We need a reusable counting chamber for cell counts under an ordinary transmitted-light microscope. Hospital and teaching labs want it for blood, yeast and cell cultures. They put in a small drop, count what lies over a known area, and get the concentration from the known depth. Each loading should give two separate counts from two drops that don't mix, using no more than 10 µl a drop from a 10 µl pipette (tip about 0.8 mm across). Depth and ruling follow DIN 12847, Neubauer pattern: 0.100 ± 0.002 mm deep, 3 × 3 mm grids, smallest squares 0.05 mm, lines no wider than 5 µm.

It sits in the stage's slide holder, which takes things 76 mm long and up to 36 mm wide and pushes with a spring finger at up to 3 N. Keep the whole thing under 6 mm thick. The 10× objective has 4 mm of working distance. People set it up and clean it with gloved fingers and no tools, and a thumb can press with 5 N. It gets rinsed in water, wiped, and disinfected in 70% ethanol dozens of times a week, at 15 to 30 °C. Whatever breaks most easily should be replaceable from normal lab supply.

Plan on 12,000 a year. We're a specialist glassworks. Two limits to design around: our grinding wheels can take only 0.5 mm in all off any face of a piece of glass, and we have no machine that can rule lines this fine.

The designer's answer:

## What 0.1 mm asks for

The count is divided by the depth, so a 2 µm error in depth is a 2% error in the result. The chamber must also open for cleaning, so the depth has to come back each time a user closes it. That points to one hard stop, glass on glass, with nothing soft in the path.

The loads are small:

- **Thumbs:** up to 5 N each while closing the chamber.
- **Stage finger:** 3 N against the edge.
- **Capillary suction:** water in a 0.1 mm gap pulls its roof down with 2 × 0.072 N/m / 0.0001 m = 1.4 kPa. This load acts on the depth itself.

## Where the depth comes from

A loose flat cover glass bridges two polished supports. The counting floor lies between them, 0.100 mm lower.

| Choice | Taken | Alternative | Why the alternative loses |
|---|---|---|---|
| Supports | one piece with the floor | strips cemented to a plate | a cement line varying by ±3 µm already exceeds the ±2 µm |
| Body material | glass | clear acrylic | 70% ethanol crazes it and wiping scratches it |
| Two counts | floors end to end across the width | floors side by side along the length | another floor and groove add 7.9 mm, so the roof must span 19 mm, and a 5 N thumb at its middle would stress the cover glass to 45 MPa |
| Holding the cover | film of moisture | spring clips | more pieces to clean around, and they stand up towards the objective |
| Lines | diamond-ruled | printed | ink wears under ethanol and wiping |

## A roof stiff enough for the suction

I take the common haemocytometer cover glass, 26 × 20 × 0.4 mm, flat to DIN 58884, so a lab can reorder it. The supports are 11.1 mm apart and the liquid pulls on a strip 4.7 mm wide.

Per millimetre of length, W = 0.00144 × 4.7 = 0.0068 N. Sag = W(8L³ − 4Lc² + c³)/(384EI), with L = 11.1, c = 4.7, E = 64 GPa and I = 0.4³/12, which gives 0.5 µm. An ordinary 0.17 mm cover slip would sag (0.4/0.17)³ = 13 times as much, about 7 µm, and ruin the count.

Each support is 5.9 mm wide. The 26 mm glass covers both and runs 1.5 mm past their outer edges, so it needn't be centred exactly.

## Stopping two drops without a seal

The floor is 4.7 mm wide, with a groove 1.6 mm deep (measured from the supports) on each side. At the groove the gap opens from 0.1 to 1.6 mm and the suction falls from 1.4 kPa to about 0.09 kPa, so the liquid halts at the edge. A cross groove, 1.2 mm deep at its middle and 0.9 mm at the floor's edges, halves the floor and parts the drops in the same way. Two outer grooves keep liquid off the finger areas.

Each half holds about 4.7 × 8.4 × 0.1 = 3.9 µl under the glass. The floors run 4.9 mm past the glass at front and back, which gives the 0.8 mm pipette tip a ledge to rest on.

The grids are centred 6 mm either side of the middle. Each lies 2.5 mm inside the cover glass's edge and 0.8 mm from the grooves beside it.

## Getting a wet glass on and off

Seated, the cover glass lies 6 mm inside the body's long edges and is only 0.4 mm thick, so a finger can't hook it. The user drags it forward 12 mm with the thumbs. It then overhangs the body by 6 mm and can be taken by its edge. The supports are 29.6 mm long, so at that point the middle of the glass is still 2.8 mm inside their ends and it doesn't tip under its own weight.

With 3 N under each thumb and friction of 0.3, drag is 2 × 3 × 0.3 = 1.8 N. The film adds perhaps 0.5 N.

## A body our wheels can finish

The grooves are three times deeper than our wheels can cut. The blank is therefore a cut of optical plate, softened and pressed to shape, then annealed. The pressed faces carry 0.35 mm of stock for grinding, inside the 0.5 mm limit.

That sets the shape:

- Groove walls lean 40° from upright and the roots have a 0.5 mm radius, so the die releases and no sharp corner starts a crack.
- The four grooves run out at both edges, so ganged wheels can grind the section straight across.
- The cross groove has the form of a 20 mm wheel, 3.5 mm wide with a full-radius rim. At support height the wheel reaches 4.9 mm from the middle and the supports begin at 5.5 mm, so it clears them.
- The outer fields lie 0.7 mm below the supports, so the lap touches only the parts that measure. The 3.2 mm wide inner grooves give the narrow floor lap room to overrun.
- Bevels at 45° take the outer top edges off bars and fields, and a 0.2 mm bevel runs round the underside and up the four corners. These edges would otherwise chip and cut gloves.

The glass is 3 mm thick under the grooves. If the body were held only at its ends and both thumbs pressed at mid-length, stress there would be at most (10 × 76/4)/(32 × 3²/6) = 4 MPa, which is low for glass.

| Piece | Material | Process |
|---|---|---|
| Body | soda-lime glass | plate reheat-pressed and annealed; ground matt; supports, floors and underside lapped and polished |
| Cover glass | borosilicate glass 3.3 | scored from thin sheet, edges ground, both faces lapped and polished |

## Ruling, bought in

A graticule works rules the polished body as its last operation. Each grid has 33 lines each way, so a body has 132. They are 3 µm wide, cut with a blunt 140° diamond to 1.5/tan 70° = 0.55 µm deep. That is about half a percent of the chamber depth. Triple lines part the groups of fine squares, so the eye keeps its place.

## Order of work

1. Press and anneal the blank; grind edges, fields, grooves and bevels.
2. Lap and polish the underside and both supports together, then the floors, until an interferometer reads the step at both grids.
3. Wash, send out for ruling, inspect the lines.
4. Pack with a cover glass and a spare.
5. The user moistens the supports, lays the glass on at the front and slides it home until interference fringes show over both.

## Check against the brief

| Target | Verdict |
|---|---|
| Depth 0.100 ± 0.002 mm | step to be tested, gauged on every body at both grids; filled depth missed at worst, as 0.5 µm of sag and 3 µm of cover flatness add to the step's 2 µm |
| 3 × 3 mm grids, 0.05 mm squares, lines ≤ 5 µm | drawn so, lines at 3 µm; ruling to be tested on a coupon |
| Two counts that don't mix | to be tested; heavy overfilling can join the drops through the shared inner grooves |
| ≤ 10 µl a drop | met, about 3.9 µl |
| 76 mm long, ≤ 36 mm wide, < 6 mm thick | met: 76 × 32 × 5.0 mm |
| Spring finger, 3 N | met: it bears on an upright edge 3.2 mm high and bends the body to at most (3 × 76/4)/(3 × 32²/6) = 0.1 MPa |
| 4 mm working distance | met: the floor is 0.5 mm below the top, leaving 3.5 mm |
| Gloved fingers, no tools | to be tested; about 2.3 N estimated to slide on |
| Thumb at 5 N | met over the supports, which back the glass; not shown at mid-span, where 26 MPa uses up the allowance and a thumb near the glass's edge has still to be worked out |
| Water, wiping, 70% ethanol, 15–30 °C | met by both glasses; strong alkali would etch the lines; wear of lines and supports from dozens of cleanings a week to be tested |
| Replaceable breakable piece | met: common cover glass size |
| 0.8 mm pipette tip | met: 4.9 mm of floor lies open |
| Wheels take ≤ 0.5 mm; no ruling machine | to be tested on pressed blanks: 0.35 mm of stock leaves 0.15 mm for their scatter; ruling bought in |
| 12,000 a year | not shown: pressing, lapping and gauging times have to be worked out, and the graticule works asked whether it can rule 12,000 × 132 = 1.6 million lines a year |

Trade-offs I accept, except the filled depth and the press at mid-span, which stay open:

- **Pressing the middle.** With the supports 14 mm apart, a thumb that strays to mid-span with 5 N would give 33 MPa, a quarter above the 26 MPa that is about all I'd ask of worked glass, and could break the cover glass and get cut. They stand 11.1 mm apart, so 5 N gives (5 × 11.1/4)/(20 × 0.4²/6) = 26 MPa. That leaves nothing for a harder press, and it counts on the full 20 mm width sharing the load. The stress under a thumb near the glass's edge must be worked out before release; if it tops 26 MPa, the supports must move closer or the cover glass be thicker. Either way, users must still press over the supports. The 11.1 mm spacing also leaves only 0.8 mm of floor beside each grid, where the lap mustn't round the edge.
- **Filled depth.** Sag of 0.5 µm and up to 3 µm of cover flatness come on top of the step's tolerance. Flatness alone can break ±2 µm, so the buyer must say before release whether the filled depth has to hold it too; that takes a tighter step and flatter cover glasses than labs can commonly reorder, with the sag counted in, and the model has neither.
- **Loose cover.** Only the film holds it, so a knock can shift it, and the chamber must be carried level.
- **No seal.** The sample dries in some minutes.
- **Size.** At 32 mm wide it fits no slot made for standard slides.

design.py (build123d, millimetres) builds the pieces and their assembly, and ends with product, the parts list, where each made piece names the folder of its shop programs. Its other words: bodies: what moves as one, the first standing still; joints: a tree, each at 0 in the pose drawn; loose: taken away before the rest moves; order: each copy with the way it comes from, and how far; show: about six seconds of the product at work; yearly: how many are made in a year; spec: the ratings, loads, sizes and flows of such a product.

FILE: design.py
"""Double counting chamber with Neubauer ruling, 0.100 mm deep, and its cover glass."""
from math import radians, tan
from build123d import *

# Body
LENGTH, WIDTH = 76, 32
SUPPORT_Z = 4.6                 # both supports: the datum of the chamber
DEPTH, DEPTH_TOLERANCE = 0.1, 0.002     # DIN 12847 chamber depth
FLOOR_Z = SUPPORT_Z - DEPTH
FIELD_Z = 3.9                   # matt outer fields
BEVEL_Z = 3.4                   # a 45 degree bevel rises from here all round
FOOT_BEVEL = 0.2                # round the underside and up the four corners

# Four grooves across the width
INNER_X, OUTER_X = 3.9, 13.1    # supports 11.1 apart, so that the cover glass bears a thumb at mid-span
GROOVES = (-OUTER_X, -INNER_X, INNER_X, OUTER_X)
SUPPORT_X = (INNER_X + OUTER_X) / 2
GROOVE_Z = 3
GROOVE_FLOOR = 0.6
GROOVE_ANGLE = 40               # each wall, from upright
GROOVE_R = 0.5

# Cross groove, plunged with a full-radius wheel that clears both supports
WHEEL_D, WHEEL_WIDTH = 20, 3.5
CROSS_DEPTH = 1.2
WHEEL_Z = FLOOR_Z - CROSS_DEPTH + WHEEL_D / 2

# Neubauer ruling (DIN 12847): nine 1 mm squares, with a band of fine lines through the middle each way
GRID_Y = 6                      # centre of each grid
GRID, FINE_BAND = 3, 1
COARSE = 0.25                   # pitch in the corner squares
FINE = 0.05                     # the smallest square is 0.0025 mm2
LINE_WIDTH, LINE_ANGLE = 0.003, 140         # a blunt, shallow furrow, so that the glass doesn't crack
LINE_DEPTH = LINE_WIDTH / 2 / tan(radians(LINE_ANGLE / 2))
LINE_LENGTH = GRID + 2 * FINE               # each stroke runs just past the frame

# Haemocytometer cover glass 20 x 26 x 0.4 (flat to DIN 58884), seated as in use
COVER_LENGTH, COVER_WIDTH, COVER_THICK = 26, 20, 0.4
COVER_CORNER = 0.3              # corners ground off at 45 degrees
COVER_BEVEL = 0.1               # ground arris that spares the thumb
COVER_Z = SUPPORT_Z + COVER_THICK
COVER_TRAVEL = (WIDTH + COVER_WIDTH) / 2    # clear of the body
COVER_LAID = 12                 # laid down this far in front of its seat, with its middle on the supports

LOW = (Align.CENTER, Align.MIN)


def groove_half(z):
    """Half the width of a groove at height z."""
    return GROOVE_FLOOR / 2 + (z - GROOVE_Z) * tan(radians(GROOVE_ANGLE))


def ruling():
    """Places of the lines from a grid's centre; a middle line in every fifth fine space makes a triple line."""
    coarse = [-GRID / 2 + i * COARSE for i in range(round(GRID / COARSE) + 1)]
    fine = [-FINE_BAND / 2 + i * FINE for i in range(round(FINE_BAND / FINE) + 1)]
    middle = [u - FINE / 2 for u in fine[5::5]]
    return sorted({round(u, 3) for u in coarse + fine + middle})


def long_section(root=GROOVE_R):
    """Outer fields, two supports and the lower floor between them, parted by four grooves."""
    with BuildSketch() as section:
        Rectangle(LENGTH, FIELD_Z, align=LOW)
        chamfer(section.vertices().group_by(Axis.Y)[-1], FIELD_Z - BEVEL_Z)
        chamfer(section.vertices().group_by(Axis.Y)[0], FOOT_BEVEL)
        Rectangle(2 * OUTER_X, SUPPORT_Z, align=LOW)
        with Locations((0, FLOOR_Z)):
            Rectangle(2 * INNER_X, DEPTH, align=LOW, mode=Mode.SUBTRACT)
        with Locations([(x, GROOVE_Z) for x in GROOVES]):
            Trapezoid(2 * groove_half(SUPPORT_Z), SUPPORT_Z - GROOVE_Z, 90 - GROOVE_ANGLE,
                      rotation=180, align=(Align.CENTER, Align.MAX), mode=Mode.SUBTRACT)
        fillet(section.vertices().group_by(Axis.Y)[2], root)
    return section.sketch


def end_section():
    """The bevels of both long edges run through fields and bars alike."""
    with BuildSketch() as section:
        Rectangle(WIDTH, SUPPORT_Z, align=LOW)
        chamfer(section.vertices().group_by(Axis.Y)[-1], SUPPORT_Z - BEVEL_Z)
        chamfer(section.vertices().group_by(Axis.Y)[0], FOOT_BEVEL)
    return section.sketch


def make_body():
    with BuildPart() as body:
        with BuildSketch(Plane.XZ):
            add(long_section())
        extrude(amount=WIDTH / 2, both=True)
        with BuildSketch(Plane.YZ):
            add(end_section())
        extrude(amount=LENGTH / 2, both=True, mode=Mode.INTERSECT)
        # Bevels on the four upright corners
        with BuildSketch() as outline:
            Rectangle(LENGTH, WIDTH)
            chamfer(outline.vertices(), FOOT_BEVEL)
        extrude(amount=SUPPORT_Z, mode=Mode.INTERSECT)
        # Cross groove between the two floors
        with Locations(Plane.XZ * Pos(0, WHEEL_Z)):
            Torus((WHEEL_D - WHEEL_WIDTH) / 2, WHEEL_WIDTH / 2, rotation=(0, 0, 90), mode=Mode.SUBTRACT)
        # One grid in each floor, diamond-ruled by a graticule works in two passes at right angles
        for across in (Plane.XZ, Plane.YZ):
            with BuildSketch(*[Plane((0, y, FLOOR_Z), across.x_dir, across.z_dir) for y in (-GRID_Y, GRID_Y)]):
                with Locations([(u, 0) for u in ruling()]):
                    Polygon((-LINE_WIDTH / 2, 0), (0, -LINE_DEPTH), (LINE_WIDTH / 2, 0), align=None)
            extrude(amount=LINE_LENGTH / 2, both=True, mode=Mode.SUBTRACT)
    return body.part


def make_cover_glass():
    with BuildPart() as cover:
        with BuildSketch() as outline:
            Rectangle(COVER_LENGTH, COVER_WIDTH)
            chamfer(outline.vertices(), COVER_CORNER)
        extrude(amount=COVER_THICK)
        chamfer(cover.edges().filter_by(Plane.XY), COVER_BEVEL)
    return cover.part


if __name__ == "__main__":
    body, cover_glass = make_body(), make_cover_glass()
    assembly = Compound(children=[
        Location((0, 0, 0)) * body,  # Body-1
        Location((0, 0, SUPPORT_Z)) * cover_glass,  # Cover glass-1
    ])

FIELD_GRIP = [(OUTER_X + LENGTH / 2) / 2, 0, BEVEL_Z / 2]
COVER_GRIP = [SUPPORT_X, -COVER_WIDTH / 2, SUPPORT_Z + COVER_THICK / 2]     # the front edge, where it overhangs
THUMB = [SUPPORT_X, COVER_WIDTH / 4, COVER_Z]           # on top, over a support for the whole stroke
THUMB_N, FRICTION, FILM_N = 3, 0.3, 0.5                 # each thumb's press, wet glass on glass, the seated film's drag
SLIDE_N = round(2 * THUMB_N * FRICTION, 1)
WET_GLASS = [["Cover glass-1", "Body-1"], "suction"]    # the film of moisture on both supports
PRESSED = WET_GLASS + [f"friction under two thumbs, each pressing down with {THUMB_N} N over a support"]

product = {
    "name": "Neubauer double counting chamber, 0.100 mm deep",
    "yearly": 12000,
    "pieces": {
        # Fields, grooves and edges are frosted; the light passes through the polished faces
        "Body": {"folder": "body", "material": "soda-lime glass", "finish": "frosted glass",
                 "polished_clear": {"supports": {"up": "+Z", "at": SUPPORT_Z}, "floors": {"up": "+Z", "at": FLOOR_Z},
                                    "underside": {"up": "-Z", "at": 0}}},
        # Two come with each chamber; the spare and the box are left out
        "Cover glass": {"folder": "cover_glass", "material": "borosilicate glass 3.3", "finish": "clear"},
    },
    "bodies": {"chamber": ["Body-1"], "cover": ["Cover glass-1"]},
    # No guide or stop: the cover glass clings by moisture and can also shift sideways, turn or lift
    "joints": [{"name": "cover", "type": "slide", "on": "chamber", "moves": "cover", "at": [0, 0, SUPPORT_Z],
                "axis": [0, -1, 0], "range": [-COVER_TRAVEL, COVER_TRAVEL], "loose": True}],
    "order": [{"put": ["Body-1"]}, {"put": ["Cover glass-1"], "from": [0, -1, 0], "travel": COVER_TRAVEL}],
    "show": [{"move": {"cover": COVER_TRAVEL}, "seconds": 2.5}, {"move": {"cover": 0}, "seconds": 3.5}],
    "spec": {
        "size": [LENGTH, WIDTH, COVER_Z], "grams": 25,
        "wetted": ["Body-1", "Cover glass-1"], "meets": ["water", "ethanol"], "range_c": [15, 30],
        # A thumb over each support, or astray at the free middle
        "loads": [{"on": "Cover glass-1", "newtons": 5, "way": [0, 0, -1], "at": [x, 0, COVER_Z]}
                  for x in (-SUPPORT_X, 0, SUPPORT_X)],
        "acts": [
            {"act": "lay cover glass on the supports", "joint": "cover", "from": COVER_TRAVEL, "to": COVER_LAID,
             "grip": "Cover glass-1", "at": COVER_GRIP, "hold": "Body-1", "by": WET_GLASS,
             "curve": [[COVER_TRAVEL, 0], [COVER_LAID, 0.1]], "source": "estimated"},
            # The thumbs wring it on, until fringes show over both supports
            {"act": "press cover glass down and slide it on", "joint": "cover", "from": COVER_LAID, "to": 0,
             "grip": "Cover glass-1", "at": THUMB, "hold": "Body-1", "by": PRESSED,
             "curve": [[COVER_LAID, SLIDE_N], [0, SLIDE_N + FILM_N]], "source": "estimated"},
            {"act": "touch pipette tip to the floor and fill", "mate": "pipette tip 10", "hold": "Body-1",
             "at": [0, -COVER_WIDTH / 2, FLOOR_Z], "by": ["capillary suction"], "from": 0, "to": 5,
             "curve": [[0, 0], [4.9, 0], [5, 0.1]], "source": "estimated"},
            {"act": "lift", "mate": "bench", "from": 0, "to": 50, "grip": "Body-1", "at": FIELD_GRIP,
             "by": ["weight"], "curve": [[0, 0], [0.5, 0.24], [50, 0.24]], "source": "worked"},
            {"act": "push into the stage's slide holder", "mate": "microscope stage", "from": 0, "to": 10,
             "grip": "Body-1", "at": FIELD_GRIP, "by": ["spring finger of the holder"],
             "curve": [[0, 0.1], [5, 0.1], [10, 2]], "source": "estimated"},
            # Seated, its edge is too low to hook: the thumbs drag it forward until it overhangs the body
            {"act": "slide cover glass off", "joint": "cover", "from": 0, "to": COVER_LAID,
             "grip": "Cover glass-1", "at": THUMB, "hold": "Body-1", "by": WET_GLASS,
             "curve": [[0, 0], [0.3, 1.5], [2, 1], [COVER_LAID, 0.7]], "source": "estimated"},
            {"act": "draw cover glass away by its edge", "joint": "cover", "from": COVER_LAID, "to": COVER_TRAVEL,
             "grip": "Cover glass-1", "at": COVER_GRIP, "hold": "Body-1", "by": WET_GLASS,
             "curve": [[COVER_LAID, 0.3], [COVER_TRAVEL, 0]], "source": "estimated"},
        ],
    },
}
